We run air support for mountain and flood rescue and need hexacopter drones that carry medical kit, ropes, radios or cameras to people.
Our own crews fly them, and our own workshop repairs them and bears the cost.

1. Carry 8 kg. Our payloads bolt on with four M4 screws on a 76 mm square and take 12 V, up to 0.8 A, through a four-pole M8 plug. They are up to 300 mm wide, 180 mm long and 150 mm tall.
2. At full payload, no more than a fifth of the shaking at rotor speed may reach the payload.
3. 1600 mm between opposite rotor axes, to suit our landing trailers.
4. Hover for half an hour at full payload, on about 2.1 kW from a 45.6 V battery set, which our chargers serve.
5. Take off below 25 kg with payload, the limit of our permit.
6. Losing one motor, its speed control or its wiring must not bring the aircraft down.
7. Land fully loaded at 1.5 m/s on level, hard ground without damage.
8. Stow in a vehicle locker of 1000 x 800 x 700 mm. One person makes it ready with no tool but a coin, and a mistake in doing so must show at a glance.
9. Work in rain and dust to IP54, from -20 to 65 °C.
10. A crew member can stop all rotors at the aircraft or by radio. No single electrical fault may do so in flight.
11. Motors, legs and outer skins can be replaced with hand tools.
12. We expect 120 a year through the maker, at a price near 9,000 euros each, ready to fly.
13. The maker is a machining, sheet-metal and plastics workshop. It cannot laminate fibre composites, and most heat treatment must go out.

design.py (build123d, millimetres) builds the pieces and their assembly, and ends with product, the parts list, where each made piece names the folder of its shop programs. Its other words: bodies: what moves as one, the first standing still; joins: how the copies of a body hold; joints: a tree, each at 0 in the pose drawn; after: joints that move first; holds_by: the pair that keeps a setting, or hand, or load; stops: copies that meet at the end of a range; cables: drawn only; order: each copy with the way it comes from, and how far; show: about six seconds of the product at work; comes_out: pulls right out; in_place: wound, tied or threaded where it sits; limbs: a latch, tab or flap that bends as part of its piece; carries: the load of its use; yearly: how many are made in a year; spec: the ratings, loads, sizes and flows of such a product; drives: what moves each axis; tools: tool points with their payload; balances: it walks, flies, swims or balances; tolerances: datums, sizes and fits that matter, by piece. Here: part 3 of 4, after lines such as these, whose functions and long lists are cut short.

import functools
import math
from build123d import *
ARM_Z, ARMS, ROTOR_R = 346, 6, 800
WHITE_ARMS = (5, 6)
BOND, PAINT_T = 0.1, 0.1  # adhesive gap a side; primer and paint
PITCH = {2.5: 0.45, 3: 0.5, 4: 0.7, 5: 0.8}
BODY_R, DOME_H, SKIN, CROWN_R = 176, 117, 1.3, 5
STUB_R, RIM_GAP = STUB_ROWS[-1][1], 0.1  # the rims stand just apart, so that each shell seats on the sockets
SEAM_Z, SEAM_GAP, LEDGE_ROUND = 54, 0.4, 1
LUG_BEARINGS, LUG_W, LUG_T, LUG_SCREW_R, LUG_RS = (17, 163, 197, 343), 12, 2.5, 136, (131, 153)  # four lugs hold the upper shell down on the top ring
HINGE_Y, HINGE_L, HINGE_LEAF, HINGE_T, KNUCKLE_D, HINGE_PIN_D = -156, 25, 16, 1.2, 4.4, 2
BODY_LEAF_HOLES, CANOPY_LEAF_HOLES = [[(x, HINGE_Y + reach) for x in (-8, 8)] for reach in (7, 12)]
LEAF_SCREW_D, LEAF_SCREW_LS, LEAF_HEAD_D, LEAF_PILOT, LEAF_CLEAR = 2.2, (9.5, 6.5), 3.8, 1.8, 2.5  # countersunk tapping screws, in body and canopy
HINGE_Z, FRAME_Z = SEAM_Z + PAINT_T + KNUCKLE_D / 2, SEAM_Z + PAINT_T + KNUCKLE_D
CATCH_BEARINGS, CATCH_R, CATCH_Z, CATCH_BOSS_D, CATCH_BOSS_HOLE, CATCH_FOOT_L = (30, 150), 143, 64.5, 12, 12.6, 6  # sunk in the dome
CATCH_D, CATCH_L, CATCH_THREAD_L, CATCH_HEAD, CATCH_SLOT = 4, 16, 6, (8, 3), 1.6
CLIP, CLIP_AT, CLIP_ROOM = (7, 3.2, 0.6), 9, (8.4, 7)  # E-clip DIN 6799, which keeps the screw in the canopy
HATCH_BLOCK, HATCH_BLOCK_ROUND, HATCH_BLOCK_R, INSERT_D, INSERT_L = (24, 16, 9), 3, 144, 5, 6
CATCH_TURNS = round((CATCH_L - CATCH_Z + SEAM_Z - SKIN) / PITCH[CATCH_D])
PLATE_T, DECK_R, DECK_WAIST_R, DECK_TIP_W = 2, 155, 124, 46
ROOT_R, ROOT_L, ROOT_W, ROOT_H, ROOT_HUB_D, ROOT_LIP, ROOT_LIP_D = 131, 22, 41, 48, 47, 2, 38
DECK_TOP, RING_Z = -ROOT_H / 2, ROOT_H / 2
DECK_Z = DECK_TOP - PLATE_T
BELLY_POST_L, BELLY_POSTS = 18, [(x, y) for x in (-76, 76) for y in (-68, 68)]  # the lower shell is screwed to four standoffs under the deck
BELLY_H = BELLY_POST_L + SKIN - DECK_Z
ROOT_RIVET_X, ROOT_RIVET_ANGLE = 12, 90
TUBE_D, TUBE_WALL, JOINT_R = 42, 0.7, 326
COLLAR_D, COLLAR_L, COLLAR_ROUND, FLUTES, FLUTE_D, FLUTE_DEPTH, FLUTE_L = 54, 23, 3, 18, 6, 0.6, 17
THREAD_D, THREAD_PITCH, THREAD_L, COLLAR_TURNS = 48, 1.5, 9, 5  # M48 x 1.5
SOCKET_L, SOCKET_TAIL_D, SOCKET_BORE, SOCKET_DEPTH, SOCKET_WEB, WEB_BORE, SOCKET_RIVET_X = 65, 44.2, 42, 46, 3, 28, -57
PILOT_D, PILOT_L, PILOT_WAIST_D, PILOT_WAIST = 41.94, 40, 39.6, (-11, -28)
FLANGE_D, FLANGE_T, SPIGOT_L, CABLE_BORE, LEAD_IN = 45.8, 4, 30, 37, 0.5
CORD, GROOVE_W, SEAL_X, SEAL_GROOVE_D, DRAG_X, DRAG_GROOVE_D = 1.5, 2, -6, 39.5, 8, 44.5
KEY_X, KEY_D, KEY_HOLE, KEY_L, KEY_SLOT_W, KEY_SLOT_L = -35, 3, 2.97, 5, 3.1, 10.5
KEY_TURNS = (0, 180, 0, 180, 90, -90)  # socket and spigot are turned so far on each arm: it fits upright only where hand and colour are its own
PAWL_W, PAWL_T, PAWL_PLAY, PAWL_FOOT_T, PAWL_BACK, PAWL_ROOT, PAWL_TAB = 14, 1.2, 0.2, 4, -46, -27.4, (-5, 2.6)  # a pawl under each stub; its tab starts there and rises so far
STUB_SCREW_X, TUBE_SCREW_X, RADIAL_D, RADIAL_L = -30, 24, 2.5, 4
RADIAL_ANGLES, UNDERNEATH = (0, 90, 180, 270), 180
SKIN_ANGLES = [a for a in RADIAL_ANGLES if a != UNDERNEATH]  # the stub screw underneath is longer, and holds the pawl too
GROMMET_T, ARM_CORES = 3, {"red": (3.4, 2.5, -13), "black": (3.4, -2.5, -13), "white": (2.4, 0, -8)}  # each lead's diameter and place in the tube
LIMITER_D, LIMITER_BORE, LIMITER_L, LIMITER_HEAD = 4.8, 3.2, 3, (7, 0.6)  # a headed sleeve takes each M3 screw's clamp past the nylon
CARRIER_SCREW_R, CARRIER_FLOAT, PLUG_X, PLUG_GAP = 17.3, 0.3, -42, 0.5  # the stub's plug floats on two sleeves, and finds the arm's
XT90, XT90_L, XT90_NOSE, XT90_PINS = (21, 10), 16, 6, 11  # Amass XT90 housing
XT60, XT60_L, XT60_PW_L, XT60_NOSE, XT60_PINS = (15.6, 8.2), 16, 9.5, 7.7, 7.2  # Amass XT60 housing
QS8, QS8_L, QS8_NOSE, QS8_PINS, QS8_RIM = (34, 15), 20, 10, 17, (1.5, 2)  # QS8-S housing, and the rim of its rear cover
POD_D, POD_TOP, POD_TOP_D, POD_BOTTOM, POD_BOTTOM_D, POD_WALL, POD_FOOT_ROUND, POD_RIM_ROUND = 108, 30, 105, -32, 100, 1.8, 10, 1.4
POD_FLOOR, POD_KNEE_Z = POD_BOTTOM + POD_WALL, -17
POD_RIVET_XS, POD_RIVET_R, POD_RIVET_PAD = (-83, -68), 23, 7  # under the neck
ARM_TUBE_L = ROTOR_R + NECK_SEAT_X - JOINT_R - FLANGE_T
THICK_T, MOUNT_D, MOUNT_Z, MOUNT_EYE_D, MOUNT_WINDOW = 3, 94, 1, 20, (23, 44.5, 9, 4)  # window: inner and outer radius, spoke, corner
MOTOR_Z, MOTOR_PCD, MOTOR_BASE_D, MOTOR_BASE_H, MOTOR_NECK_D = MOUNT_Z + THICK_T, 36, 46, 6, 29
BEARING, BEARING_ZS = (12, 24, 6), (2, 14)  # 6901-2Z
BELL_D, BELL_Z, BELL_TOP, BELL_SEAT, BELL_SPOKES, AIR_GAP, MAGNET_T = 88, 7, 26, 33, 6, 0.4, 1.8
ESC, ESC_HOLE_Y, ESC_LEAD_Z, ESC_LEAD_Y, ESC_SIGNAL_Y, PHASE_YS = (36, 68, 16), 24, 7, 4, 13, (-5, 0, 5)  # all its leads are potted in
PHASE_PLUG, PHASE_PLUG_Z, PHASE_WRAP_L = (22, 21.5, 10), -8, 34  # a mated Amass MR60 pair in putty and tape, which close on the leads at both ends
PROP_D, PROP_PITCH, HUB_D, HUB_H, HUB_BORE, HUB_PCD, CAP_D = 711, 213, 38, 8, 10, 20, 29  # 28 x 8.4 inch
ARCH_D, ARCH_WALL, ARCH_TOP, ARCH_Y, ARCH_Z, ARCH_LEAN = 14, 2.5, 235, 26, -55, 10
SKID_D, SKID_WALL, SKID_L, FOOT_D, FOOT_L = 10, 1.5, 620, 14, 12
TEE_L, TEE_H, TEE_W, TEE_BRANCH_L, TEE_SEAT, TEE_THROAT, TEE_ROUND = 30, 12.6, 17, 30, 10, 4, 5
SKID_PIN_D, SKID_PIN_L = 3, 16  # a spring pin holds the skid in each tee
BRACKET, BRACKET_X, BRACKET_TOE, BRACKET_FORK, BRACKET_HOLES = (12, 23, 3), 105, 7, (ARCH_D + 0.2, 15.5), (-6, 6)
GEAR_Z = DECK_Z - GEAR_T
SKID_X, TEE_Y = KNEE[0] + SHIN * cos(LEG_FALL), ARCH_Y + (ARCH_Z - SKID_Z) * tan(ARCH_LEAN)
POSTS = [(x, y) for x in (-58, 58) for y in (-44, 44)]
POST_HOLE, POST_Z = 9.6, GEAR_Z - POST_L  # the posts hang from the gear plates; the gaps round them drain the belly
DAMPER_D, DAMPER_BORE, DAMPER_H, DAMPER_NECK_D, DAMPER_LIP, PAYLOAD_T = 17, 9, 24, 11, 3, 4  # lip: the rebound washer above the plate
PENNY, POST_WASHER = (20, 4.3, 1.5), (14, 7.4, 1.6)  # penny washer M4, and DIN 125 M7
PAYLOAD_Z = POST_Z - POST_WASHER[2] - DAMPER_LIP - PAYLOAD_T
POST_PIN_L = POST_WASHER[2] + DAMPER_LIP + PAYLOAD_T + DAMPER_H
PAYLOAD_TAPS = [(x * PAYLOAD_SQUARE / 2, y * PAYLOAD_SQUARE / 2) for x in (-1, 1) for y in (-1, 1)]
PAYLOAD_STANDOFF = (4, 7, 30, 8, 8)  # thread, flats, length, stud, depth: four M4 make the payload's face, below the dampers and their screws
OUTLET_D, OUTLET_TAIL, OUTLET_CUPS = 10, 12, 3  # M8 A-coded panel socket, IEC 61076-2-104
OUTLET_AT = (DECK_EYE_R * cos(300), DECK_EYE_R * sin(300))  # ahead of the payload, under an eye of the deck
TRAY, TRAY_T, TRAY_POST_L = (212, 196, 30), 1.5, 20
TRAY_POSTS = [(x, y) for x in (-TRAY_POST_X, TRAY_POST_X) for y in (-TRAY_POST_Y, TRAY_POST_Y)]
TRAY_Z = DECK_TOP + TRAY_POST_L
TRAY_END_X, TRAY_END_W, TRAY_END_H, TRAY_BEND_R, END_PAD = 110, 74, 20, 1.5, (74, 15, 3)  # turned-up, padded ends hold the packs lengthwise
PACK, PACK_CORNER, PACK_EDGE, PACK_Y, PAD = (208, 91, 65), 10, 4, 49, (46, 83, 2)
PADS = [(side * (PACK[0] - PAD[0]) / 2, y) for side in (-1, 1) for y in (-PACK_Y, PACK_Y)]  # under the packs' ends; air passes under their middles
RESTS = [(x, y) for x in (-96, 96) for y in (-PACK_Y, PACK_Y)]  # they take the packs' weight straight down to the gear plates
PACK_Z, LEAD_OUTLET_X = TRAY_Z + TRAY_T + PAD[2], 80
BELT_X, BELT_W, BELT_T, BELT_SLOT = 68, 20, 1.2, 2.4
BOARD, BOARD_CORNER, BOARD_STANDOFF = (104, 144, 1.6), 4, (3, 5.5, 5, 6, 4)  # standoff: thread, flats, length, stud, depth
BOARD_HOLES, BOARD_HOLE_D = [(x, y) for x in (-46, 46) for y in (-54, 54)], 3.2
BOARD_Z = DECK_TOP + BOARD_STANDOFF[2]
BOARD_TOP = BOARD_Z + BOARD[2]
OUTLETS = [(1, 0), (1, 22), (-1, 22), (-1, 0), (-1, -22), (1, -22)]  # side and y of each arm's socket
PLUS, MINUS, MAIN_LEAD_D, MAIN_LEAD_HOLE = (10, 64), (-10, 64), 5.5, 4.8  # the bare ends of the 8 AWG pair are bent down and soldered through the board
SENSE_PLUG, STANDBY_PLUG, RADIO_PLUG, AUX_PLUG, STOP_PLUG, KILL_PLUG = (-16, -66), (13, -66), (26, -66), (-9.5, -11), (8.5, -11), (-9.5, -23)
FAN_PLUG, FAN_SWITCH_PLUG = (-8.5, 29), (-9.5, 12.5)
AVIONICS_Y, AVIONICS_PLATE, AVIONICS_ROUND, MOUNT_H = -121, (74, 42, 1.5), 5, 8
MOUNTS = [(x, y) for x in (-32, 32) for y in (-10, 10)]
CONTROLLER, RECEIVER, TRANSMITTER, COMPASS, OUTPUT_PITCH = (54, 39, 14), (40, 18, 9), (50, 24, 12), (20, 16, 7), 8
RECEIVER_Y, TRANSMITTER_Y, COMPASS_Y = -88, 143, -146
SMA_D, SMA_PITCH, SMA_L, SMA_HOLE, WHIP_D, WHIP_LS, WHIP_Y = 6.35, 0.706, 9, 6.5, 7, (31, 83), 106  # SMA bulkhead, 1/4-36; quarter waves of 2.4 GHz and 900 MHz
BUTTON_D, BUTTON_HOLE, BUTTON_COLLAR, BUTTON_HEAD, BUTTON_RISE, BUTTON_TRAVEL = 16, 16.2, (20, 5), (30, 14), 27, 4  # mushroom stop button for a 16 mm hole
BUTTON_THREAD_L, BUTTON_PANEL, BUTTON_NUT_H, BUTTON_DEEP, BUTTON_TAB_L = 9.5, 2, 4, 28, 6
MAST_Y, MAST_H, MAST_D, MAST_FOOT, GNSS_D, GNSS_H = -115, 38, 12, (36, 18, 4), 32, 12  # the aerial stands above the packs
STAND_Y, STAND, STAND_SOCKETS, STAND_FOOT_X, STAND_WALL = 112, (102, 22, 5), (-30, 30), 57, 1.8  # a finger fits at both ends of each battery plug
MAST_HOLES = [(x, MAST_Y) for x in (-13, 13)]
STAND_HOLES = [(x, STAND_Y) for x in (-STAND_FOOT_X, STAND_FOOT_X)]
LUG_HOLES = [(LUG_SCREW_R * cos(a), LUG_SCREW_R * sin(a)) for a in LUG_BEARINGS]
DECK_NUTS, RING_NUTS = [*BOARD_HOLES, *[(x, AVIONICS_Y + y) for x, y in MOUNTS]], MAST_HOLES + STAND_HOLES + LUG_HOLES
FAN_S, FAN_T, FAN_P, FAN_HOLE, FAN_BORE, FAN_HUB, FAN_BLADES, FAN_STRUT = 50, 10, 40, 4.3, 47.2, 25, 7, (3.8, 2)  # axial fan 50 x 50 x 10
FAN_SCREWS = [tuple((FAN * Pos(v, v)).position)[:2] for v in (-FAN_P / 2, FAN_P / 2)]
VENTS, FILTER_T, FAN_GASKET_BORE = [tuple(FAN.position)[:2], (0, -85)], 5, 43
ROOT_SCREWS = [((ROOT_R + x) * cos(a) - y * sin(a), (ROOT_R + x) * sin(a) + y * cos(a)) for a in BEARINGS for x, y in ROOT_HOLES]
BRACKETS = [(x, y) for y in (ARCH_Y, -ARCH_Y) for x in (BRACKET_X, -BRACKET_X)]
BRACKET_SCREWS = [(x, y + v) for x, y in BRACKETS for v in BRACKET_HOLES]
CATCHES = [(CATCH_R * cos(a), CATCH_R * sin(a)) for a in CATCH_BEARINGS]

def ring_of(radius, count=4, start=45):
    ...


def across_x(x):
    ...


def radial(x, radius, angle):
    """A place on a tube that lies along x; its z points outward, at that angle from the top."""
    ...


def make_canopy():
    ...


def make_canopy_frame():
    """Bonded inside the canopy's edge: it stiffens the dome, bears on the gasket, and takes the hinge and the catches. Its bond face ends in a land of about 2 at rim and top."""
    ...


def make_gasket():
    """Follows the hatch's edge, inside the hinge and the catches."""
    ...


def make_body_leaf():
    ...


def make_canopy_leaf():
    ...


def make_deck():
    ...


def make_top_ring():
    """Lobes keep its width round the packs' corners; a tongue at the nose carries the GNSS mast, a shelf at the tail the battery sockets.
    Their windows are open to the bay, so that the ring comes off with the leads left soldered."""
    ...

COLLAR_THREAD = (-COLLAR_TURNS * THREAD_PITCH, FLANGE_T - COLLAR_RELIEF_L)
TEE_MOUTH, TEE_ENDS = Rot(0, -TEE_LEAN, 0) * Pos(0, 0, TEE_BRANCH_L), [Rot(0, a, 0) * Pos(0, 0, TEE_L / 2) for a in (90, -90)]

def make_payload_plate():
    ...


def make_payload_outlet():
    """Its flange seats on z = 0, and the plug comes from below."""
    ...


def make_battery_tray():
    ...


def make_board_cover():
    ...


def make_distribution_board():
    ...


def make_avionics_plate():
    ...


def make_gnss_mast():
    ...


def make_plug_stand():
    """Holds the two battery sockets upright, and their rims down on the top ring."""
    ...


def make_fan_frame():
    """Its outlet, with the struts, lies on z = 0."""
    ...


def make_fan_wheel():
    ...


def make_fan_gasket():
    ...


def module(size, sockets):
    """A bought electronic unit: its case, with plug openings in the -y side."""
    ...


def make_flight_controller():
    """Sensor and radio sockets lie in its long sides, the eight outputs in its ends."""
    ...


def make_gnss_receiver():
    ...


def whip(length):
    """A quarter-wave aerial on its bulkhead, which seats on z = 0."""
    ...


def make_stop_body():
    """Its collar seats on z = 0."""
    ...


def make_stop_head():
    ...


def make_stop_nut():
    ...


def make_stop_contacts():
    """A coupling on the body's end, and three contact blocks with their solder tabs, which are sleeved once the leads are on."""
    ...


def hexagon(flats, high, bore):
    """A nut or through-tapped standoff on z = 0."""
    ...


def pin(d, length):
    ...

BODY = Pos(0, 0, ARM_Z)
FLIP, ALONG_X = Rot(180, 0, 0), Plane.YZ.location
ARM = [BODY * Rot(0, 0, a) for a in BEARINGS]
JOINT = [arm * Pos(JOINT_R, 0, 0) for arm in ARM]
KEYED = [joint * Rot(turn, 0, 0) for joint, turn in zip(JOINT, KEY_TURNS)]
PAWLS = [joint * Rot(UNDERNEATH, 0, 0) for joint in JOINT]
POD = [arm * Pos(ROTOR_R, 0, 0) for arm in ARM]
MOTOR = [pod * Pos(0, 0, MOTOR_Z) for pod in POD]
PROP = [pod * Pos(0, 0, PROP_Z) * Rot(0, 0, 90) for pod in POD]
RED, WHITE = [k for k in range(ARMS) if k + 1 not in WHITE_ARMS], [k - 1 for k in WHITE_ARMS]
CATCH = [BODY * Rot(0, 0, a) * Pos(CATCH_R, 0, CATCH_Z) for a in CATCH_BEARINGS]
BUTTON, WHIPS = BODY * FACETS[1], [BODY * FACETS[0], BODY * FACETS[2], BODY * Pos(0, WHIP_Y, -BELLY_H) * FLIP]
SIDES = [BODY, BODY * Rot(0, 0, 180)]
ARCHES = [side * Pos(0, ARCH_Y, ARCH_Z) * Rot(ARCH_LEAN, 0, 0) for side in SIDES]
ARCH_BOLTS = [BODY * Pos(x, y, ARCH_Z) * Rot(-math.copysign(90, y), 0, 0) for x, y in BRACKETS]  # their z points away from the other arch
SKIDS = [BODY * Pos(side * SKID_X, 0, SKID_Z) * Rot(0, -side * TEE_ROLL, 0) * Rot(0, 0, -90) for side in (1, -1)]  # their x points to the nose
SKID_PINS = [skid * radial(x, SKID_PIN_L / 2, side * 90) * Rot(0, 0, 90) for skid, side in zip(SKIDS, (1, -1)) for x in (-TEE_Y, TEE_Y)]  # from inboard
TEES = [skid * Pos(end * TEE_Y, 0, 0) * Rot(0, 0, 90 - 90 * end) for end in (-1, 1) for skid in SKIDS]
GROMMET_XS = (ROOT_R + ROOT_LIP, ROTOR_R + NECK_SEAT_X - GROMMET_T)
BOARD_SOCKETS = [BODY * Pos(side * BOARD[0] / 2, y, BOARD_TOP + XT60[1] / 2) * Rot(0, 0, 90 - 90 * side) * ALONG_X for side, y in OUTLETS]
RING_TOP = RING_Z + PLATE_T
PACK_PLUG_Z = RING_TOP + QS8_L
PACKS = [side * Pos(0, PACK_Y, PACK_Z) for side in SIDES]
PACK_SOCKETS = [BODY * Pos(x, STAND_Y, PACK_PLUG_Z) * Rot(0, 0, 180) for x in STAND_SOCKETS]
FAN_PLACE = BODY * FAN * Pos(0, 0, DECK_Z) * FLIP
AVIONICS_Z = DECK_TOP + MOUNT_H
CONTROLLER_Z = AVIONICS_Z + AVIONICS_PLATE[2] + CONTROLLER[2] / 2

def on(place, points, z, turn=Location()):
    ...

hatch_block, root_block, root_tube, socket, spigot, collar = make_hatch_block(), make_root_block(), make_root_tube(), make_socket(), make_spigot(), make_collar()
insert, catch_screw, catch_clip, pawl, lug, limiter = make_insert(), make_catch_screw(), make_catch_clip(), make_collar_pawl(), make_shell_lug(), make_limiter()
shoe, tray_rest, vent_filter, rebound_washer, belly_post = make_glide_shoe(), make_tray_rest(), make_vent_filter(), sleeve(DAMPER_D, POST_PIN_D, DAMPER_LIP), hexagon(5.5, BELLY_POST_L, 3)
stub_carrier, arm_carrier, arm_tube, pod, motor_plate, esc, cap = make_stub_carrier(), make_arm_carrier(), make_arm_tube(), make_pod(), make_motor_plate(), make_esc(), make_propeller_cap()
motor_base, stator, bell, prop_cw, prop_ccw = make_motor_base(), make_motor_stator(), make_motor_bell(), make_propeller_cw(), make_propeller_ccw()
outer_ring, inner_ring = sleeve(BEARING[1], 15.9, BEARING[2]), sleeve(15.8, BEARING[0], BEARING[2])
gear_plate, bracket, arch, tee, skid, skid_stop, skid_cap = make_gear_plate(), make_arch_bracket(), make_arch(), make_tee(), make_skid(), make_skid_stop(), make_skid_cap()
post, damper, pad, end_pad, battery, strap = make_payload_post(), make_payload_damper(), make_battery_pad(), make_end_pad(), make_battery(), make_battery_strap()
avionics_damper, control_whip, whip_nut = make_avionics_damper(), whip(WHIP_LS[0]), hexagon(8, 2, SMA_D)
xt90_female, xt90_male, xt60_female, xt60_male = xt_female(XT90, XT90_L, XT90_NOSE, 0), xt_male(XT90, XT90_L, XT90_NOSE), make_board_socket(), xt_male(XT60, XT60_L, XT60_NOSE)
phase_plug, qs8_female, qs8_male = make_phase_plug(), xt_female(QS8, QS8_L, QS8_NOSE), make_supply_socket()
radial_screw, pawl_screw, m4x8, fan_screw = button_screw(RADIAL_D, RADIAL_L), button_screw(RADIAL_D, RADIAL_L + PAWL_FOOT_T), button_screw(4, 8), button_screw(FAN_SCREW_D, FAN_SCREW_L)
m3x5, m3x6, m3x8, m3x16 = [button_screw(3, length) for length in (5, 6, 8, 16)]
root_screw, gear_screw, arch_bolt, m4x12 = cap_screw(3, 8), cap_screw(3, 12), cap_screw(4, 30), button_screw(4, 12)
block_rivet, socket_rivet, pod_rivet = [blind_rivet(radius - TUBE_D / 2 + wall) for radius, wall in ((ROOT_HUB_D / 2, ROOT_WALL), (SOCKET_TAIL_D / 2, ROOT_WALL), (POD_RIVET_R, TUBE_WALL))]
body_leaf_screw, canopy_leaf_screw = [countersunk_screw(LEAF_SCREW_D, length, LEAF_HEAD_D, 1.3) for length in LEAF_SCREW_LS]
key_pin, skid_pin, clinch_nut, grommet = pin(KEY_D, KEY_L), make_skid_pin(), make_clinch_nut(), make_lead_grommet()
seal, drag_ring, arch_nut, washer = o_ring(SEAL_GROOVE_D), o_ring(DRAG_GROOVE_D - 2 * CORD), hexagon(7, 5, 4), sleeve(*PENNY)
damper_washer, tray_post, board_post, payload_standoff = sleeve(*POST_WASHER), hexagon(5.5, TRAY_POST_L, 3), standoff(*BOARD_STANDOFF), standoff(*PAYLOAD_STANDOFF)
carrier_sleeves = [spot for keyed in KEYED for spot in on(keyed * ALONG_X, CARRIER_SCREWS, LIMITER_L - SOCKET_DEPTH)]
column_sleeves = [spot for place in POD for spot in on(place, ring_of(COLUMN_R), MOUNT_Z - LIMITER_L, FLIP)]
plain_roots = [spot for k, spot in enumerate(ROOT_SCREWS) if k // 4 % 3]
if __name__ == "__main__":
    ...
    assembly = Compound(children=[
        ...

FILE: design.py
        *[BODY * Rot(0, 0, a) * lug for a in LUG_BEARINGS],  # Shell lug
        *[spot * m3x8 for spot in on(BODY, LUG_HOLES, RING_TOP + MAST_FOOT[2])],  # Lug screw, thread lock
        *[spot * belly_post for spot in on(BODY, BELLY_POSTS, DECK_Z - BELLY_POST_L)],  # Belly post
        *[spot * m3x8 for spot in on(BODY, BELLY_POSTS, DECK_TOP)],  # Belly post screw, thread lock
        *[spot * m3x8 for spot in on(BODY, BELLY_POSTS, -BELLY_H, FLIP)],  # Belly screw, locking patch
        BODY * make_canopy(),  # Canopy-1
        BODY * make_canopy_frame(),  # Canopy frame-1
        BODY * Pos(0, 0, SEAM_Z) * make_gasket(),  # Canopy gasket-1
        *[BODY * Rot(0, 0, a - 90) * Pos(0, HATCH_BLOCK_R, SEAM_Z - SKIN) * hatch_block for a in (*CATCH_BEARINGS, 270)],  # Hatch block
        *[spot * insert for spot in on(BODY, CATCHES, SEAM_Z - SKIN)],  # Catch insert
        *[place * catch_screw for place in CATCH],  # Catch screw
        *[place * Pos(0, 0, -CLIP_AT) * catch_clip for place in CATCH],  # Catch clip
        BODY * Pos(0, HINGE_Y, HINGE_Z) * make_body_leaf(),  # Body leaf-1
        BODY * Pos(0, HINGE_Y, HINGE_Z) * make_canopy_leaf(),  # Canopy leaf-1
        BODY * Pos(-HINGE_L / 2, HINGE_Y, HINGE_Z) * ALONG_X * pin(HINGE_PIN_D, HINGE_L),  # Hinge pin-1
        *[place * body_leaf_screw for place in on(BODY, BODY_LEAF_HOLES, SEAM_Z + PAINT_T + HINGE_T)],  # Body leaf screw
        *[place * canopy_leaf_screw for place in on(BODY, CANOPY_LEAF_HOLES, FRAME_Z - HINGE_T, FLIP)],  # Canopy leaf screw
        BODY * Pos(0, 0, DECK_Z) * make_deck(),  # Deck-1
        *[spot * clinch_nut for spot in on(BODY, DECK_NUTS, DECK_Z, FLIP) + on(BODY, RING_NUTS, RING_Z, FLIP)],  # Clinch nut
        BODY * Pos(0, 0, RING_Z) * make_top_ring(),  # Top ring-1
        *[arm * Pos(ROOT_R, 0, 0) * root_block for arm in ARM],  # Root block
        *[arm * Pos(ROOT_R + ROOT_LIP, 0, 0) * root_tube for arm in ARM],  # Root tube
        *[arm * radial(ROOT_R + ROOT_RIVET_X, ROOT_HUB_D / 2, ROOT_RIVET_ANGLE) * block_rivet for arm in ARM],  # Block rivet
        *[joint * radial(SOCKET_RIVET_X, SOCKET_TAIL_D / 2, ROOT_RIVET_ANGLE) * socket_rivet for joint in JOINT],  # Socket rivet
        *[place * root_screw for place in on(BODY, ROOT_SCREWS, RING_TOP) + on(BODY, plain_roots, DECK_Z, FLIP)],  # Root screw, thread lock
        *[keyed * socket for keyed in KEYED],  # Socket
        *[keyed * Pos(KEY_X, 0, THREAD_D / 2 - KEY_L) * key_pin for keyed in KEYED],  # Key pin
        *[joint * radial(STUB_SCREW_X, STUB_R, a) * radial_screw for joint in JOINT for a in SKIN_ANGLES],  # Stub screw, locking patch
        *[keyed * spigot for keyed in KEYED],  # Spigot
        *[joint * collar for joint in JOINT],  # Collar
        *[joint * across_x(SEAL_X).location * seal for joint in JOINT],  # Spigot seal
        *[joint * across_x(DRAG_X).location * drag_ring for joint in JOINT],  # Collar drag ring
        *[place * pawl for place in PAWLS],  # Collar pawl
        *[place * Pos(STUB_SCREW_X, 0, STUB_R + PAWL_FOOT_T) * pawl_screw for place in PAWLS],  # Pawl screw, locking patch
        *[keyed * across_x(-SOCKET_DEPTH).location * stub_carrier for keyed in KEYED],  # Stub carrier
        *[spot * limiter for spot in carrier_sleeves],  # Carrier sleeve
        *[spot * Pos(0, 0, LIMITER_HEAD[1]) * m3x6 for spot in carrier_sleeves],  # Carrier screw, thread lock
        *[keyed * Pos(-PILOT_L, 0, 0) * Rot(0, 0, 180) * ALONG_X * arm_carrier for keyed in KEYED],  # Arm carrier
        *[keyed * across_x(PLUG_X - PLUG_GAP).location * xt90_female for keyed in KEYED],  # Stub plug
        *[keyed * across_x(PLUG_X).location * xt90_male for keyed in KEYED],  # Arm plug
        *[JOINT[k] * Pos(FLANGE_T, 0, 0) * arm_tube for k in RED],  # Arm tube red
        *[JOINT[k] * Pos(FLANGE_T, 0, 0) * arm_tube for k in WHITE],  # Arm tube white
        *[joint * radial(TUBE_SCREW_X, TUBE_D / 2, a) * radial_screw for joint in JOINT for a in RADIAL_ANGLES],  # Tube screw, thread lock
        *[arm * across_x(x).location * grommet for x in GROMMET_XS for arm in ARM],  # Lead grommet
        *[POD[k] * pod for k in RED],  # Pod red
        *[POD[k] * pod for k in WHITE],  # Pod white
        *[place * radial(x, POD_RIVET_R, UNDERNEATH) * pod_rivet for place in POD for x in POD_RIVET_XS],  # Pod rivet
        *[place * Pos(0, 0, POD_FLOOR) * esc for place in POD],  # ESC
        *[place * Pos(0, 0, PHASE_PLUG_Z) * phase_plug for place in POD],  # Phase plug
        *[spot * m3x6 for place in POD for spot in on(place, [(0, -ESC_HOLE_Y), (0, ESC_HOLE_Y)], POD_BOTTOM, FLIP)],  # ESC screw, thread lock
        *[place * Pos(0, 0, MOUNT_Z) * motor_plate for place in POD],  # Motor plate
        *[spot * limiter for spot in column_sleeves],  # Column sleeve
        *[spot * Pos(0, 0, LIMITER_HEAD[1]) * m3x8 for spot in column_sleeves],  # Plate screw, thread lock
        *[spot * m4x8 for place in POD for spot in on(place, ring_of(MOTOR_PCD / 2), MOUNT_Z, FLIP)],  # Motor screw, thread lock
        *[place * motor_base for place in MOTOR],  # Motor base
        *[place * stator for place in MOTOR],  # Motor stator
        *[place * Pos(0, 0, z) * outer_ring for place in MOTOR for z in BEARING_ZS],  # Motor bearing outer ring
        *[place * Pos(0, 0, z) * inner_ring for place in MOTOR for z in BEARING_ZS],  # Motor bearing inner ring
        *[place * bell for place in MOTOR],  # Motor bell
        *[place * prop_cw for place in PROP[0::2]],  # Propeller CW
        *[place * prop_ccw for place in PROP[1::2]],  # Propeller CCW
        *[place * Pos(0, 0, HUB_H) * cap for place in PROP],  # Propeller cap
        *[spot * m3x16 for place in PROP for spot in on(place, ring_of(HUB_PCD / 2), HUB_H + PLATE_T)],  # Propeller screw, thread lock
        *[side * Pos(0, 0, GEAR_Z) * gear_plate for side in SIDES],  # Gear plate
        *[spot * gear_screw for side in SIDES for spot in on(side, ROOT_SCREWS[:4], GEAR_Z, FLIP)],  # Gear screw, thread lock
        *[spot * bracket for spot in on(BODY, BRACKETS, ARCH_Z)],  # Arch bracket
        *[spot * m4x12 for spot in on(BODY, BRACKET_SCREWS, DECK_TOP)],  # Bracket screw, thread lock
        *[place * arch for place in ARCHES],  # Arch
        *[place * Pos(0, 0, BRACKET[1] / 2) * arch_bolt for place in ARCH_BOLTS],  # Arch bolt
        *[place * FLIP * Pos(0, 0, BRACKET[1] / 2) * arch_nut for place in ARCH_BOLTS],  # Arch nut
        *[place * tee for place in TEES],  # Tee
        *[place * shoe for place in TEES],  # Glide shoe
        *[place * Pos(-SKID_L / 2, 0, 0) * skid for place in SKIDS],  # Skid
        *[place * skid_pin for place in SKID_PINS],  # Skid pin
        *[place * Pos(TEE_Y + TEE_L / 2, 0, 0) * skid_stop for place in SKIDS],  # Skid stop
        *[place * Rot(0, 0, turn) * across_x(SKID_L / 2).location * skid_cap for place in SKIDS for turn in (0, 180)],  # Skid cap
        *[spot * post for spot in on(BODY, POSTS, POST_Z)],  # Payload post
        *[spot * damper_washer for spot in on(BODY, POSTS, POST_Z - POST_WASHER[2])],  # Damper washer
        *[spot * rebound_washer for spot in on(BODY, POSTS, PAYLOAD_Z + PAYLOAD_T)],  # Rebound washer
        *[spot * damper for spot in on(BODY, POSTS, PAYLOAD_Z)],  # Payload damper
        BODY * Pos(0, 0, PAYLOAD_Z) * make_payload_plate(),  # Payload plate-1
        *[spot * payload_standoff for spot in on(BODY, PAYLOAD_TAPS, PAYLOAD_Z, FLIP)],  # Payload standoff, thread lock
        *[spot * washer for spot in on(BODY, POSTS, POST_Z - POST_PIN_L - PENNY[2])],  # Payload washer
        *[spot * m4x12 for spot in on(BODY, POSTS, DECK_TOP)],  # Post screw, thread lock
        *[spot * m4x8 for spot in on(BODY, POSTS, POST_Z - POST_PIN_L - PENNY[2], FLIP)],  # Damper screw, thread lock
        BODY * Pos(*OUTLET_AT, -BELLY_H) * make_payload_outlet(),  # Payload outlet-1
        BODY * Pos(*OUTLET_AT, SKIN - BELLY_H) * hexagon(12, 2.5, OUTLET_D),  # Outlet nut-1
        BUTTON * make_stop_body(),  # Stop button body-1
        BUTTON * make_stop_head(),  # Stop button head-1
        BUTTON * Pos(0, 0, BUTTON_PANEL - SKIN) * make_stop_nut(),  # Stop button nut-1
        BUTTON * make_stop_contacts(),  # Stop button contacts-1
        *[place * control_whip for place in WHIPS[:2]],  # Control aerial
        WHIPS[2] * whip(WHIP_LS[1]),  # Telemetry aerial-1
        *[place * Pos(0, 0, -SKIN) * FLIP * whip_nut for place in WHIPS],  # Aerial nut
        *[spot * board_post for spot in on(BODY, BOARD_HOLES, DECK_TOP)],  # Board post, thread lock
        BODY * Pos(0, 0, BOARD_Z) * make_distribution_board(),  # Distribution board-1
        *[spot * m3x5 for spot in on(BODY, BOARD_HOLES, BOARD_TOP)],  # Board screw, thread lock
        *[place * xt60_female for place in BOARD_SOCKETS],  # Board socket
        *[place * xt60_male for place in BOARD_SOCKETS],  # Branch plug
        *[spot * avionics_damper for spot in on(BODY * Pos(0, AVIONICS_Y), MOUNTS, DECK_TOP)],  # Avionics damper
        BODY * Pos(0, AVIONICS_Y, AVIONICS_Z) * make_avionics_plate(),  # Avionics plate-1
        *[spot * m3x6 for spot in on(BODY * Pos(0, AVIONICS_Y), MOUNTS, AVIONICS_Z + AVIONICS_PLATE[2])],  # Avionics screw, thread lock
        BODY * Pos(0, AVIONICS_Y, AVIONICS_Z + AVIONICS_PLATE[2]) * make_flight_controller(),  # Flight controller-1
        BODY * Pos(0, RECEIVER_Y, DECK_TOP) * Rot(0, 0, 180) * module(RECEIVER, 2),  # Control receiver-1
        BODY * Pos(0, TRANSMITTER_Y, RING_TOP) * Rot(0, 0, 180) * module(TRANSMITTER, 4),  # Telemetry transmitter-1
        BODY * Pos(0, COMPASS_Y, RING_TOP) * module(COMPASS, 1),  # Compass-1
        BODY * Pos(0, MAST_Y, RING_TOP) * make_gnss_mast(),  # GNSS mast-1
        BODY * Pos(0, MAST_Y, RING_TOP + MAST_H) * make_gnss_receiver(),  # GNSS receiver-1
        BODY * Pos(0, STAND_Y, RING_TOP) * make_plug_stand(),  # Plug stand-1
        *[spot * m3x8 for spot in on(BODY, MAST_HOLES + STAND_HOLES, RING_TOP + MAST_FOOT[2])],  # Foot screw, thread lock
        *[place * FLIP * qs8_male for place in PACK_SOCKETS],  # Supply socket
        *[place * FLIP * qs8_female for place in PACK_SOCKETS],  # Battery plug
        *[spot * tray_post for spot in on(BODY, TRAY_POSTS, DECK_TOP)],  # Tray post
        BODY * Pos(0, 0, TRAY_Z) * make_battery_tray(),  # Battery tray-1
        *[spot * m3x8 for spot in on(BODY, TRAY_POSTS, DECK_Z, FLIP) + on(BODY, TRAY_POSTS, TRAY_Z + TRAY_T)],  # Tray screw, thread lock
        *[spot * tray_rest for spot in on(BODY, RESTS, DECK_TOP)],  # Tray rest
        BODY * Pos(0, 0, TRAY_Z + TRAY_T) * make_board_cover(),  # Board cover-1
        *[spot * pad for spot in on(BODY, PADS, TRAY_Z + TRAY_T)],  # Battery pad
        *[side * Pos(TRAY_END_X - END_PAD[2], 0, TRAY_Z + TRAY_END_H - END_PAD[1] / 2) * ALONG_X * end_pad for side in SIDES],  # End pad
        *[place * battery for place in PACKS],  # Battery
        *[place * Pos(x, 0, 0) * strap for place in PACKS for x in (-BELT_X, BELT_X)],  # Battery strap
        FAN_PLACE * make_fan_frame(),  # Fan frame-1
        FAN_PLACE * make_fan_wheel(),  # Fan wheel-1
        *[spot * fan_screw for spot in on(BODY, FAN_SCREWS, DECK_TOP)],  # Fan screw
        FAN_PLACE * Pos(0, 0, FAN_T) * make_fan_gasket(),  # Fan gasket-1
        *[spot * vent_filter for spot in on(BODY, VENTS, SKIN - BELLY_H)],  # Vent filter
    ])


NUMBERS = range(1, ARMS + 1)
MOTOR_NAME = "sensorless brushless outrunner motor 8110, 115 KV, 12S, 36 slots, 42 poles, two 6901-2Z bearings"
BUTTON_NAME, FAN_NAME = "emergency stop button 16 mm, 30 mm head, twist release, 2 NO + 1 NC", "axial fan 50 x 50 x 10, 12 V, 18 m3/h"
HIGH_TENSILE = {"material": "alloy steel 12.9, zinc flake", "finish": "zinc steel"}
RIVET_NAME, LIMITER_NAME = "blind rivet 3 x 6, dome, aluminium, grip 1.5 to 3.5", "headed compression limiter M3, knurled, 3.2 x 4.8 x 3, head 7 x 0.6"
RED_PAINT, WHITE_PAINT = "#dc1612 paint", "#e9e9e2 paint"
TOP, BELOW = [0, 0, 1], [0, 0, -1]
CLINCH_NUTS = [f"Clinch nut-{k + 1}" for k in range(len(DECK_NUTS + RING_NUTS))]
UNDONE = {f"catch {n}": 360 * CATCH_TURNS for n in (1, 2)}


def copies(piece, count, group=1):
    """The names of one group of copies: copies("Motor screw, thread lock", 4, 2) are those of the second motor."""
    return [f"{piece}-{count * (group - 1) + k + 1}" for k in range(count)]


def coloured(piece, n):
    return f"{piece} white-{WHITE.index(n - 1) + 1}" if n in WHITE_ARMS else f"{piece} red-{RED.index(n - 1) + 1}"


def propeller_of(n):
    return f"Propeller {'CW' if n % 2 else 'CCW'}-{(n + 1) // 2}"


def at(place, *point):
    return [round(v, 2) for v in (place * Pos(*point)).position]


def way(place, *direction):
    return [round(v, 4) for v in (place * Pos(*direction)).position - place.position]


def tapped(d, start, end, male=False, pitch=None):
    return {"male": male, "d": d, "pitch": pitch or PITCH[d], "from": list(start), "to": list(end)}


def made(folder, material, finish, **more):
    return {"folder": folder, "material": material, "finish": finish, **more}


def bought(name, material, finish, grams, **more):
    return {"bought": name, "material": material, "finish": finish, "grams": grams, **more}


def screw(size, finish="stainless steel"):
    return {"bought": size, "material": "stainless steel A2", "finish": finish}


def bought_standoff(d, flats, length, stud, depth, grams, metal="brass"):
    return bought(f"male-female hexagon standoff M{d} x {length} + {stud}, {flats} across flats, {metal}", metal, metal, grams,
                  threads=[tapped(d, (0, 0, -1.5 * PITCH[d]), (0, 0, -stud), True), tapped(d, (0, 0, length), (0, 0, length - depth))])


def put(names, side=TOP, travel=30):
    return {"put": [names] if isinstance(names, str) else names, "from": side, "travel": travel}


def fixed_motor(n):
    return [f"Motor base-{n}", f"Motor stator-{n}", *copies("Motor bearing outer ring", 2, n)]


def turning_motor(n):
    return [f"Motor bell-{n}", *copies("Motor bearing inner ring", 2, n)]


def radial_steps(piece, n, angles=RADIAL_ANGLES):
    return [put(name, way(ARM[n - 1] * Rot(a, 0, 0), 0, 0, 1), 8) for name, a in zip(copies(piece, len(angles), n), angles)]


def root_steps(n):
    out, back, side = way(ARM[n - 1], 1, 0, 0), way(ARM[n - 1], -1, 0, 0), way(ARM[n - 1] * Rot(ROOT_RIVET_ANGLE, 0, 0), 0, 0, 1)
    return [{"group": f"stub plug {n}", "steps": [{"put": [f"Stub carrier-{n}"]}, put(f"Stub plug-{n}", out)]},
            {"group": f"root {n}", "steps": [{"put": [f"Socket-{n}"]}, put(f"Key pin-{n}", way(KEYED[n - 1], 0, 0, 1), 10), put(f"Stub seal-{n}", back), put(f"Root tube-{n}", back),
                                             put(f"Lead grommet-{n}", back, 10), put(f"Root block-{n}", back), put([f"Block rivet-{n}", f"Socket rivet-{n}"], side, 10),
                                             put(f"@stub plug {n}", out, 70), put(copies("Carrier sleeve", 2, n), out, 55), put(copies("Carrier screw, thread lock", 2, n), out, 55)]},
            put(f"@root {n}", TOP, 60)]


def arm_steps(n):
    out, back = way(ARM[n - 1], 1, 0, 0), way(ARM[n - 1], -1, 0, 0)
    return [{"group": f"collar {n}", "steps": [{"put": [f"Collar-{n}"]}, put(f"Collar drag ring-{n}", out, 10)]},
            {"group": f"motor {n}", "steps": [{"put": fixed_motor(n) + turning_motor(n)}, put(f"Motor plate-{n}", BELOW), put(copies("Motor screw, thread lock", 4, n), BELOW, 12)]},
            {"group": f"arm {n}", "steps": [
                {"put": [f"Spigot-{n}"]}, put(f"Spigot seal-{n}", back, 40), put(coloured("Arm tube", n), out, 40), put(f"@collar {n}", out, ARM_TUBE_L + COLLAR_L), *radial_steps("Tube screw, thread lock", n),
                put(f"Arm carrier-{n}", back), put(f"Arm plug-{n}", back),
                put(f"Lead grommet-{ARMS + n}", out, 10), put(coloured("Pod", n), out, 50), put(copies("Pod rivet", 2, n), BELOW, 10), put(copies("Column sleeve", 4, n), BELOW, 40),
                put(f"ESC-{n}", TOP, 70), put(copies("ESC screw, thread lock", 2, n), BELOW, 10), put(f"Phase plug-{n}", TOP, 50),
                put(f"@motor {n}", TOP, 40), put(copies("Plate screw, thread lock", 4, n), BELOW, 45)]},
            put(f"@arm {n}", out, 50)]  # pushed home, then the collar is screwed on until it is tight, clicking past its pawl


def gear_steps():
    steps, nose = [put(copies("Arch", 2), BELOW, 20)], [0, -1, 0]
    for n, (bolt, tee) in enumerate(zip(ARCH_BOLTS, TEES), 1):
        steps += [put(f"Arch bolt-{n}", way(bolt, 0, 0, 1), 32), put(f"Arch nut-{n}", way(bolt, 0, 0, -1), 10), put(f"Tee-{n}", way(tee * TEE_MOUTH, 0, 0, -1)),
                  put(f"Glide shoe-{n}", way(tee, 0, 0, -1), 10)]
    for n in (1, 2):
        steps += [{"group": f"skid {n}", "steps": [{"put": [f"Skid-{n}"]}, put(f"Skid stop-{n}", nose, SKID_L / 2)]}, put(f"@skid {n}", nose, SKID_L),
                  put(copies("Skid pin", 2, n), way(SKID_PINS[2 * n - 1], 0, 0, 1), SKID_PIN_L + 2), put(f"Skid cap-{2 * n - 1}", nose, 15), put(f"Skid cap-{2 * n}", [0, 1, 0], 15)]
    return steps


def belly_steps():
    steps = [{"put": ["Lower shell-1"]}, put("Payload outlet-1", BELOW, 15), put("Outlet nut-1", TOP, 15), put(copies("Seam seal", ARMS) + copies("Vent filter", 2), TOP, 20),
             put(["Stop button body-1", "Stop button head-1"], way(BUTTON, 0, 0, 1), 12), put("Stop button nut-1", way(BUTTON, 0, 0, -1), 12), put("Stop button contacts-1", way(BUTTON, 0, 0, -1), 10)]
    for place, aerial, nut in zip(WHIPS, [*copies("Control aerial", 2), "Telemetry aerial-1"], copies("Aerial nut", 3)):
        steps += [put(aerial, way(place, 0, 0, 1), 12), put(nut, way(place, 0, 0, -1), 12)]
    return steps


def lead(body, place, d, colour, *stations):
    """A cable through stations (point, direction), given in the coordinates of a place."""
    return {"d": d, "finish": f"{colour} rubber", "through": [[body, at(place, *point), way(place, *Vector(direction).normalized())] for point, direction in stations]}

def arm_leads(n):
    """From the board and the controller to the stub's plug, from the arm's plug to the ESC, and from there to the motor."""
    arm, (side, y), ahead, leads = ARM[n - 1], OUTLETS[n - 1], (1, 0, 0), []
    local, row = arm.inverse() * BODY, round(y / OUTLETS[1][1])
    plug_end, plug_z, esc_z = BOARD[0] / 2 + XT60_L, BOARD_TOP + XT60[1] / 2, POD_FLOOR + ESC_LEAD_Z
    turned = lambda x, across, up, share: (tuple(Vector(JOINT_R + x, across, up).rotate(Axis.X, share * KEY_TURNS[n - 1])), ahead)
    for colour, (d, across, up) in ARM_CORES.items():
        pole = (across > 0) - (across < 0)
        if pole:
            route = [((plug_end, y + side * pole * XT60_PINS / 2, plug_z), ahead)]
            route += [((plug_end + 20 - 2 * pole * side * row, y + 24 * row, plug_z), (0, row, 0))] * abs(row)
            esc = (ROTOR_R - ESC[0] / 2, pole * ESC_LEAD_Y, esc_z)
        else:
            route = [((CONTROLLER[0] / 2, AVIONICS_Y + (row + 0.5) * OUTPUT_PITCH, CONTROLLER_Z), ahead)]
            route += {1: [((70, -60, up), (0, 1, 0)), ((70, 40, up), (0, 1, 0))], 0: [((74, -66, up), (0.4, 1, 0)), ((86, -22, up), (0.4, 1, 0))], -1: [((40, -114, up), (0.6, 1, 0)), ((53, -104, up), ahead)]}[row]
            esc = (ROTOR_R - ESC[0] / 2, ESC_SIGNAL_Y, esc_z)
        start = [(at(local, side * x, v, z), way(local, side * way_x, way_y, way_z)) for (x, v, z), (way_x, way_y, way_z) in route]
        through = [[((x + reach, across, up), ahead) for reach in (-3, GROMMET_T + 3)] for x in GROMMET_XS]
        pin = pole * XT90_PINS / 2
        leads += [lead("frame", arm, d, colour, *start, *through[0], turned(-140, pin, 0, 0), turned(-105, pin, 0, 0.5), turned(PLUG_X - PLUG_GAP - XT90_L - 6, pin, 0, 1), turned(PLUG_X - PLUG_GAP - XT90_L, pin, 0, 1)),
                  lead(f"arm {n}", arm, d, colour, turned(PLUG_X + XT90_L, pin, 0, 1), turned(12, pin, 0, 0.5), turned(50, pin, 0, 0), turned(130, across, up, 0), *through[1], (esc, ahead))]
    # The phase leads loop to their plug above the ESC: they are long enough to be plugged and taped with the motor held clear above the pod.
    back, end, loop = (-1, 0, 0), PHASE_WRAP_L / 2, (PHASE_PLUG_Z - esc_z) / 2
    for colour, y in zip(("red", "yellow", "black"), PHASE_YS):
        leads += [lead(f"arm {n}", POD[n - 1], 2.4, colour, ((ESC[0] / 2, y, esc_z), ahead), ((32, y, esc_z), ahead), ((32 + loop, y, esc_z + loop), TOP), ((32, y, PHASE_PLUG_Z), back), ((end, y, PHASE_PLUG_Z), back)),
                  lead(f"arm {n}", POD[n - 1], 2.4, colour, ((-end, y, PHASE_PLUG_Z), back), ((-30, y, PHASE_PLUG_Z), back), ((-38, y, MOTOR_Z - 4.5), TOP), ((-30, y, MOTOR_Z + 3), ahead), ((0.6 - MOTOR_BASE_D / 2, y, MOTOR_Z + 3), ahead))]
    return leads


def supply_leads():
    """Each pack to its plug, with its data lead on the pair; the series link between the sockets; the main pair to the board. Pairs are twisted, for the compass's sake, and drawn side by side"""
    leads, top, roof, pad_z = [], PACK_PLUG_Z + QS8_L, PACK_Z + PACK[2] + 4, BOARD_TOP + MAIN_LEAD_D / 2
    down, aft, bend = (0, 0, -1), (0, 1, 0), 3.3 * MAIN_LEAD_D
    for x in STAND_SOCKETS:
        side = math.copysign(1, x)
        for colour, pole, d, up in (("red", -1, MAIN_LEAD_D, 0), ("black", 1, MAIN_LEAD_D, 0), ("white", 0, 1.4, 2.4)):
            core, close = x + pole * QS8_PINS / 2, pole * (MAIN_LEAD_D + 0.3) / 2
            leads += [lead("frame", BODY, d, colour, ((side * LEAD_OUTLET_X, side * (PACK_Y + close), roof + up), (-side, 0, 0)), ((x + side * 26, side * (PACK_Y + close), roof + 2 + up), (-side, 0, 0.15)),
                           ((x + close + pole * (side + 1), side * PACK_Y + 24, roof + 11 + up), (0.15 * pole * (side + 1), 1, 0.3)), *[((x + close, 55, top + bend + up), aft)] * (side < 0),
                           ((core, STAND_Y - bend, top + bend), aft), ((core, STAND_Y, top), down))]
    inner, outer = STAND_SOCKETS[1] - QS8_PINS / 2, STAND_SOCKETS[1] + QS8_PINS / 2
    leads += [lead("frame", BODY, MAIN_LEAD_D, colour, ((side * inner, STAND_Y, RING_TOP), down), ((side * (inner - 3), STAND_Y, pad_z + bend + 2), (-0.2 * side, 0, -1)),
                   ((side * (inner - 9), STAND_Y - bend - 2, pad_z), (-0.2 * side, -1, 0)), ((x, y + 8, pad_z), (0, -1, 0)), ((x, y, pad_z), (0, -1, 0)))
              for colour, side, (x, y) in zip(("red", "black"), (1, -1), (PLUS, MINUS))]
    return leads + [lead("frame", BODY, MAIN_LEAD_D, "red", ((-outer, STAND_Y, RING_TOP), down), ((-outer, STAND_Y, RING_Z - 3), down), ((0, STAND_Y + 6, RING_Z - 34), (1, 0, 0)),
                         ((outer, STAND_Y, RING_Z - 3), (0, 0, 1)), ((outer, STAND_Y, RING_TOP), (0, 0, 1)))]


def signal_leads():
    """Each flat, sheathed or coaxial lead is drawn as one core"""
    up, down, fore, aft, z, belly_z = (0, 0, 1), (0, 0, -1), (0, -1, 0), (0, 1, 0), CONTROLLER_Z, (DECK_Z - BELLY_H) / 2
    front, rear = [lambda x, end=end: ((x, AVIONICS_Y + end * CONTROLLER[1] / 2, z), (0, end, 0)) for end in (-1, 1)]
    board = lambda plug: [((*plug, BOARD_TOP + 4.2), up)]
    receiver = lambda x: ((x, RECEIVER_Y + RECEIVER[1] / 2, DECK_TOP + RECEIVER[2] / 2), aft)
    into = lambda station: (station[0], tuple(-v for v in station[1]))
    eye = lambda x, y, dz=0: [((x, y, DECK_Z + 1), down), ((0.9 * x, y + 12, belly_z + dz), aft)]
    radio = lambda x: [((x, 160, RING_Z - 14), (0, 0.5, 1)), ((x, 163.5, RING_TOP - 1), up), ((x, TRANSMITTER_Y + TRANSMITTER[1] / 2, RING_TOP + TRANSMITTER[2] / 2), fore)]
    tail = lambda x: [((0.5 * x, 78, belly_z), aft), ((x, 115, belly_z), aft), ((x, 142, DECK_TOP + 2), (0, 0.6, 1))]
    inside = lambda place, *point: (at(BODY.inverse() * place, *point), way(BODY.inverse() * place, 0, 0, 1))
    stop = lambda side: [((side * 10, 78, belly_z - 3), aft), ((side * 20, 112, belly_z - 3), aft), ((side * 18, 129, DECK_TOP + 2), up), ((side * 15, 124, -2), (-0.6 * side, -0.2, 0.7)), inside(BUTTON, 6.6, -side * 6, -BUTTON_DEEP - BUTTON_TAB_L)]
    outlet = lambda pin: ((OUTLET_AT[0] + 1.2 * pin, OUTLET_AT[1] + 1.2, OUTLET_TAIL + OUTLET_CUPS - BELLY_H), down)
    flank = lambda side: [front(side * 16.5), ((side * 28, -149, z - 4), (side, 0.2, -0.4)), ((side * 42, -126, DECK_TOP + 4), (0.2 * side, 1, 0)), ((side * 48, -114, DECK_TOP + 4), (side, 1, 0)), ((side * 72, -70, DECK_TOP + 4), aft)]
    data = lambda x, dx=0: [((x + dx, STAND_Y, RING_TOP), down), ((x + dx, STAND_Y - 4, RING_Z - 8), (0, -0.6, -1))]
    routes = {
        "5 V A and sense": (1.2, "black", *board(SENSE_PLUG), ((SENSE_PLUG[0], -73, z), fore), into(rear(-16.5))),
        "5 V B to the controller": (1.2, "red", *board(STANDBY_PLUG), ((STANDBY_PLUG[0], -73, z), fore), into(rear(16.5))),
        "5 V B to the telemetry radio": (1.2, "red", *board(RADIO_PLUG), ((30, -71, z), (1, -1, 0)), *eye(40, -84), *tail(24), *radio(16.5)),
        "telemetry data": (1.4, "black", rear(-5.5), ((-24, -90, z - 3), (-1, 0.3, -0.2)), *eye(-42, -82), *tail(-24), *radio(-16.5)),
        "telemetry aerial": (1.2, "grey", inside(WHIPS[2], 0, 0, -SMA_L)[:1] + (up,), ((-4, 113, DECK_Z - 3), (-0.6, 1, 0)), ((-14, 124, DECK_Z - 3), (-0.4, 1, 0)), ((-20, 144, DECK_TOP + 6), (0, 0.6, 1)), *radio(-5.5)),
        "12 V to the payload": (1.2, "red", *board(AUX_PLUG), ((-3, -17, z), (0.6, -1, 0)), ((44, -72, z), (0.5, -1, 0)), outlet(1)),
        "payload release": (1.2, "white", ((CONTROLLER[0] / 2, AVIONICS_Y - 1.5 * OUTPUT_PITCH, z), (1, 0, 0)), ((41, -120, z - 3), aft), ((47, -98, z - 6), (0.3, 1, -0.3)), outlet(-1)),
        "stop to the board": (1.2, "yellow", *board(STOP_PLUG), ((15, -17, z), (0.6, -1, 0)), ((37, -73, z), (0.3, -1, 0)), *eye(43, -88, -3), *stop(1)),
        "stop to the controller": (1.2, "yellow", ((-CONTROLLER[0] / 2, AVIONICS_Y - 1.5 * OUTPUT_PITCH, z), (-1, 0, 0)), ((-41, -120, z - 3), aft), *eye(-46, -94, -3), *stop(-1)),
        "kill": (1.2, "yellow", receiver(-5.5), ((-5.5, -74.5, z - 6), up), ((-5.5, -67, z), aft), ((KILL_PLUG[0], KILL_PLUG[1] - 7, z), aft), into(board(KILL_PLUG)[0])),
        "control receiver": (1.2, "black", receiver(5.5), ((5.5, -74.5, z - 6), up), ((5.5, -81, z), fore), into(rear(5.5))),
        "pack data": (1.4, "white", *data(STAND_SOCKETS[0], -1), ((-38, 102, -8), (-0.6, -0.3, -1)), ((-58, 88, DECK_TOP + 5), (-1, -1, 0)), ((-76, 50, DECK_TOP + 4), fore), *map(into, flank(-1)[::-1])),
        "pack data, from socket to socket": (1.4, "white", *data(STAND_SOCKETS[1]), ((0, 102, 8), (-1, 0, 0)), *map(into, data(STAND_SOCKETS[0], 1)[::-1])),
        "fan switch": (1.2, "blue", *flank(1), ((56, -40, z - 3), (-1, 0.8, 0.3)), ((30, -18, z), (-1, 1, 0)), ((FAN_SWITCH_PLUG[0] + 7, FAN_SWITCH_PLUG[1] - 2, z), (-1, 0.3, 0)), into(board(FAN_SWITCH_PLUG)[0])),
        **{f"fan, {colour} core": (1, colour, *board((FAN_PLUG[0] + v, FAN_PLUG[1])), ((FAN_PLUG[0] + 2 + v, FAN_PLUG[1] + 7, z), (0.3, 1, 0)), ((v, 74, z), aft), ((2 + v, 86, DECK_Z + 1), (0.1, 0.3, -1)),
                                   ((12 + v, 102 - v, DECK_Z - 3), (1, 0.8, 0)), (at(BODY.inverse() * FAN_PLACE, -v, -FAN_S / 2, 1.5), way(BODY.inverse() * FAN_PLACE, 0, 1, 0))) for colour, v in (("red", 0.6), ("black", -0.6))},
        "GNSS": (2, "black", front(-5.5), ((-5.5, -149, z + 8), up), ((-4, -140, z + 16), aft), ((0, MAST_Y - 10, z + 16), aft), ((0, MAST_Y, z + 26), up), ((0, MAST_Y, RING_TOP + MAST_H), up)),
        "compass": (1.4, "black", front(5.5), ((3, -162, z + 20), up), ((0, -163, RING_TOP - 4), up), ((0, COMPASS_Y - COMPASS[1] / 2, RING_TOP + COMPASS[2] / 2), aft)),
        **{f"control aerial {k + 1}": (1.2, "grey", ((side * RECEIVER[0] / 2, RECEIVER_Y, DECK_TOP + RECEIVER[2] / 2), (side, 0, 0)), ((side * 31, RECEIVER_Y, DECK_TOP + RECEIVER[2] / 2), (side, 0, 0)), *eye(side * 38.5, RECEIVER_Y, 3),
                                       ((side * 46, -30, belly_z + 3), (0.4 * side, 1, 0)), ((side * 80, 20, belly_z), aft), ((side * 96, 66, belly_z), (side, 1, 0)), ((side * 118, 76, DECK_TOP + 2), (0.4 * side, 0, 1)), inside(WHIPS[k], 0, 0, -SMA_L)) for k, side in enumerate((1, -1))},
    }
    return [lead("frame", BODY, *route) for route in routes.values()]


product = {
    "name": "Rescue hexacopter drone, 1600 mm",
    "yearly": 120,
    "balances": True,
    "pieces": {
        "Upper shell": made("upper_shell", "ASA", RED_PAINT),
        "Lower shell": made("lower_shell", "ASA", RED_PAINT),
        "Seam seal": bought("lip seal profile 8 x 2, EPDM 60 Shore A, with a self-adhesive foot, cut to length", "rubber EPDM", "black rubber", 5),
        "Stub seal": made("stub_seal", "foam", "black foam"),
        "Shell lug": made("shell_lug", "PA12", "black plastic"),
        "Lug screw, thread lock": screw("ISO7380 M3x8"),
        "Belly post": bought("aluminium standoff M3 x 18, female-female", "aluminium", "black anodised", 1, threads=[tapped(3, (0, 0, 0), (0, 0, BELLY_POST_L))]),
        "Belly post screw, thread lock": screw("ISO7380 M3x8"),
        "Belly screw, locking patch": screw("ISO7380 M3x8", "blackened steel"),
        "Canopy": made("canopy", "ASA", RED_PAINT),
        "Canopy frame": made("canopy_frame", "PA12", RED_PAINT),
        "Canopy gasket": made("canopy_gasket", "foam", "black foam"),
        "Hatch block": made("hatch_block", "PA12", "black plastic"),
        "Catch insert": {"bought": "INSERT M4x6"},
        "Catch screw": bought("captive panel screw M4 x 16, coin slot, grooved, with nylon locking patch", "stainless steel", "blackened steel", 2.5, threads=[tapped(CATCH_D, (0, 0, CATCH_THREAD_L - CATCH_L), (0, 0, -CATCH_L), True)]),
        "Catch clip": screw("DIN6799 3.2"),
        "Body leaf": bought("fixed leaf of a brass hinge 25 x 32 x 1.2 with a driven pin and staggered holes", "brass", "brass", 5),
        "Canopy leaf": bought("moving leaf of a brass hinge 25 x 32 x 1.2 with a driven pin and staggered holes", "brass", "brass", 4.3),
        "Hinge pin": bought("knurled hinge pin 2 x 25", "stainless steel", "stainless steel", 0.6),
        **{f"{leaf} leaf screw": bought(f"countersunk tapping screw 2.2 x {length}", "stainless steel", "stainless steel", 0.2, threads=[tapped(LEAF_SCREW_D, (0, 0, -HINGE_T), (0, 0, -length), True, -0.8)])
           for leaf, length in zip(("Body", "Canopy"), LEAF_SCREW_LS)},
        "Deck": made("deck", "aluminium 7075-T6", "black anodised"),
        "Clinch nut": {"bought": "CLINCH M3", "material": "hardened stainless steel A286", "finish": "stainless steel"},
        "Top ring": made("top_ring", "aluminium 7075-T6", "black anodised"),
        "Root block": made("root_block", "aluminium 6061-T6", "black anodised"),
        "Root tube": made("root_tube", "aluminium 7075-T6", "black anodised"),
        **{f"{seat} rivet": bought(RIVET_NAME, "aluminium AlMg3.5", "aluminium", 0.3, set=True) for seat in ("Block", "Socket", "Pod")},
        "Root screw, thread lock": screw("ISO4762 M3x8") | HIGH_TENSILE,
        "Socket": made("socket", "aluminium 6061-T6", "black anodised", threads=[tapped(THREAD_D, (0, 0, 0), (-THREAD_L, 0, 0), True, THREAD_PITCH)]),
        "Key pin": {"bought": "ISO2338 3x5", "material": "stainless steel", "finish": "stainless steel"},
        "Stub screw, locking patch": screw("ISO7380 M2.5x4", "blackened steel"),
        "Spigot": made("spigot", "aluminium 6061-T6", "black anodised"),
        "Collar": made("collar", "PA6-GF30", "black plastic", threads=[tapped(THREAD_D, (COLLAR_THREAD[0], 0, 0), (COLLAR_THREAD[1], 0, 0), False, THREAD_PITCH)]),
        "Spigot seal": {"bought": "ORING 39.5x1.5", "material": "rubber EPDM"},
        "Collar drag ring": {"bought": "ORING 41.5x1.5", "material": "rubber EPDM"},
        "Collar pawl": made("collar_pawl", "PA12", "black plastic"),
        "Pawl screw, locking patch": screw("ISO7380 M2.5x8", "blackened steel"),
        "Stub carrier": made("stub_carrier", "PA12", "black plastic"),
        "Carrier sleeve": bought(LIMITER_NAME, "stainless steel", "stainless steel", 0.4),
        "Carrier screw, thread lock": screw("ISO7380 M3x6"),
        "Arm carrier": made("arm_carrier", "PA12", "black plastic"),
        "Stub plug": bought("XT90 (2+2) connector, female, 45 A and two signal pins", "nylon and brass", "yellow plastic", 7),
        "Arm plug": bought("XT90 (2+2) connector, male, 45 A and two signal pins", "nylon and brass", "yellow plastic", 7),
        "Arm tube red": made("arm_tube", "aluminium 7075-T6", RED_PAINT),
        "Arm tube white": made("arm_tube", "aluminium 7075-T6", WHITE_PAINT),
        "Tube screw, thread lock": screw("ISO7380 M2.5x4", "blackened steel"),
        "Lead grommet": made("lead_grommet", "foam", "black foam"),
        "Pod red": made("pod", "PA6-GF30", RED_PAINT, inside="black plastic"),
        "Pod white": made("pod", "PA6-GF30", WHITE_PAINT, inside="black plastic"),
        "ESC": bought("brushless speed controller (ESC) 12S 60 A, set to 28 A from the supply and 3500 rpm, opto input, IP67, potted in a finned case with its supply, signal and phase leads", "aluminium", "black anodised", 56,
                      threads=[tapped(3, (0, y, 0), (0, y, 6)) for y in (-ESC_HOLE_Y, ESC_HOLE_Y)]),
        "Phase plug": bought("MR60 three-pole connector pair, keyed, 30 A lasting, 60 A peak, sealed with putty under self-fusing silicone tape", "nylon and brass", "black plastic", 8),
        "ESC screw, thread lock": screw("ISO7380 M3x6"),
        "Motor plate": made("motor_plate", "aluminium 6061-T6", "black anodised"),
        "Column sleeve": bought(LIMITER_NAME, "stainless steel", "stainless steel", 0.4),
        "Plate screw, thread lock": screw("ISO7380 M3x8"),
        "Motor screw, thread lock": screw("ISO7380 M4x8"),
        "Motor base": bought(MOTOR_NAME, "aluminium 7075", "black anodised", 28, threads=[tapped(4, (x, y, 0), (x, y, MOTOR_BASE_H)) for x, y in ring_of(MOTOR_PCD / 2)]),
        "Motor stator": bought(MOTOR_NAME, "copper on silicon steel", "copper", 128),
        "Motor bearing outer ring": bought(MOTOR_NAME, "bearing steel", "steel", 7),
        "Motor bearing inner ring": bought(MOTOR_NAME, "bearing steel", "steel", 3.5),
        "Motor bell": bought(MOTOR_NAME, "aluminium, steel and magnets", "black anodised", 98, threads=[tapped(3, (x, y, BELL_SEAT), (x, y, BELL_SEAT - 7)) for x, y in ring_of(HUB_PCD / 2)]),
        "Propeller CW": bought("carbon propeller 28 x 8.4 inch, clockwise", "carbon fibre", "#26262a plastic", 82),
        "Propeller CCW": bought("carbon propeller 28 x 8.4 inch, anticlockwise", "carbon fibre", "#26262a plastic", 82),
        "Propeller cap": made("propeller_cap", "aluminium 6061-T6", "black anodised"),
        "Propeller screw, thread lock": screw("ISO7380 M3x16"),
        "Gear plate": made("gear_plate", "aluminium 7075-T6", "black anodised"),
        "Gear screw, thread lock": screw("ISO4762 M3x12") | HIGH_TENSILE,
        "Arch bracket": made("arch_bracket", "aluminium 6061-T6", "black anodised"),
        "Bracket screw, thread lock": screw("ISO7380 M4x12"),
        "Arch": made("arch", "aluminium 7075-T6", "black anodised"),
        "Arch bolt": screw("ISO4762 M4x30", "blackened steel"),
        "Arch nut": screw("ISO10511 M4", "blackened steel"),
        "Tee": made("tee", "aluminium 6061-T6", "black anodised"),
        "Glide shoe": made("glide_shoe", "PA12", "black plastic"),
        "Skid": made("skid", "aluminium 7075-T6", "black anodised"),
        "Skid pin": bought("slotted spring pin ISO 8752 3 x 16, heavy duty, 6.32 kN", "spring steel", "blackened steel", 0.528, flexible=True),
        "Skid stop": made("skid_stop", "aluminium 6061-T6", "clear anodised aluminium"),
        "Skid cap": bought("rubber end cap for 10 mm tube", "rubber EPDM", "black rubber", 1),
        "Payload post": made("payload_post", "aluminium 6061-T6", "black anodised"),
        "Damper washer": bought("plain washer DIN 125 M7, 7.4 x 14 x 1.6", "stainless steel", "stainless steel", 1.4),
        "Rebound washer": bought("silicone washer 7 x 17 x 3", "silicone", "black rubber", 0.6),
        "Payload damper": bought("hollow silicone damping bush 17 x 24, 30 Shore A, 7.5 N/mm, with a neck of 11", "silicone", "black rubber", 4.6),
        "Payload plate": made("payload_plate", "aluminium 7075-T6", "black anodised"),
        "Payload standoff, thread lock": bought_standoff(*PAYLOAD_STANDOFF, 3.4, "aluminium"),
        "Payload washer": bought("penny washer M4, 20 x 1.5", "stainless steel", "stainless steel", 3.5),
        "Post screw, thread lock": screw("ISO7380 M4x12"),
        "Damper screw, thread lock": screw("ISO7380 M4x8"),
        "Payload outlet": bought("circular connector M8 A, 4 female contacts, panel, front mount, sealed, 30 V, 3 A", "brass, nickel plated", "nickel", 6.3, threads=[tapped(OUTLET_D, (0, 0, 0), (0, 0, OUTLET_TAIL), True, 0.75)]),
        "Outlet nut": bought("panel nut M10 x 0.75", "brass, nickel plated", "nickel", 1, threads=[tapped(OUTLET_D, (0, 0, 0), (0, 0, 2.5), False, 0.75)]),
        "Stop button body": bought(BUTTON_NAME, "PA6", "black plastic", 5, threads=[tapped(BUTTON_D, (0, 0, -0.5), (0, 0, -BUTTON_THREAD_L), True, 1)]),
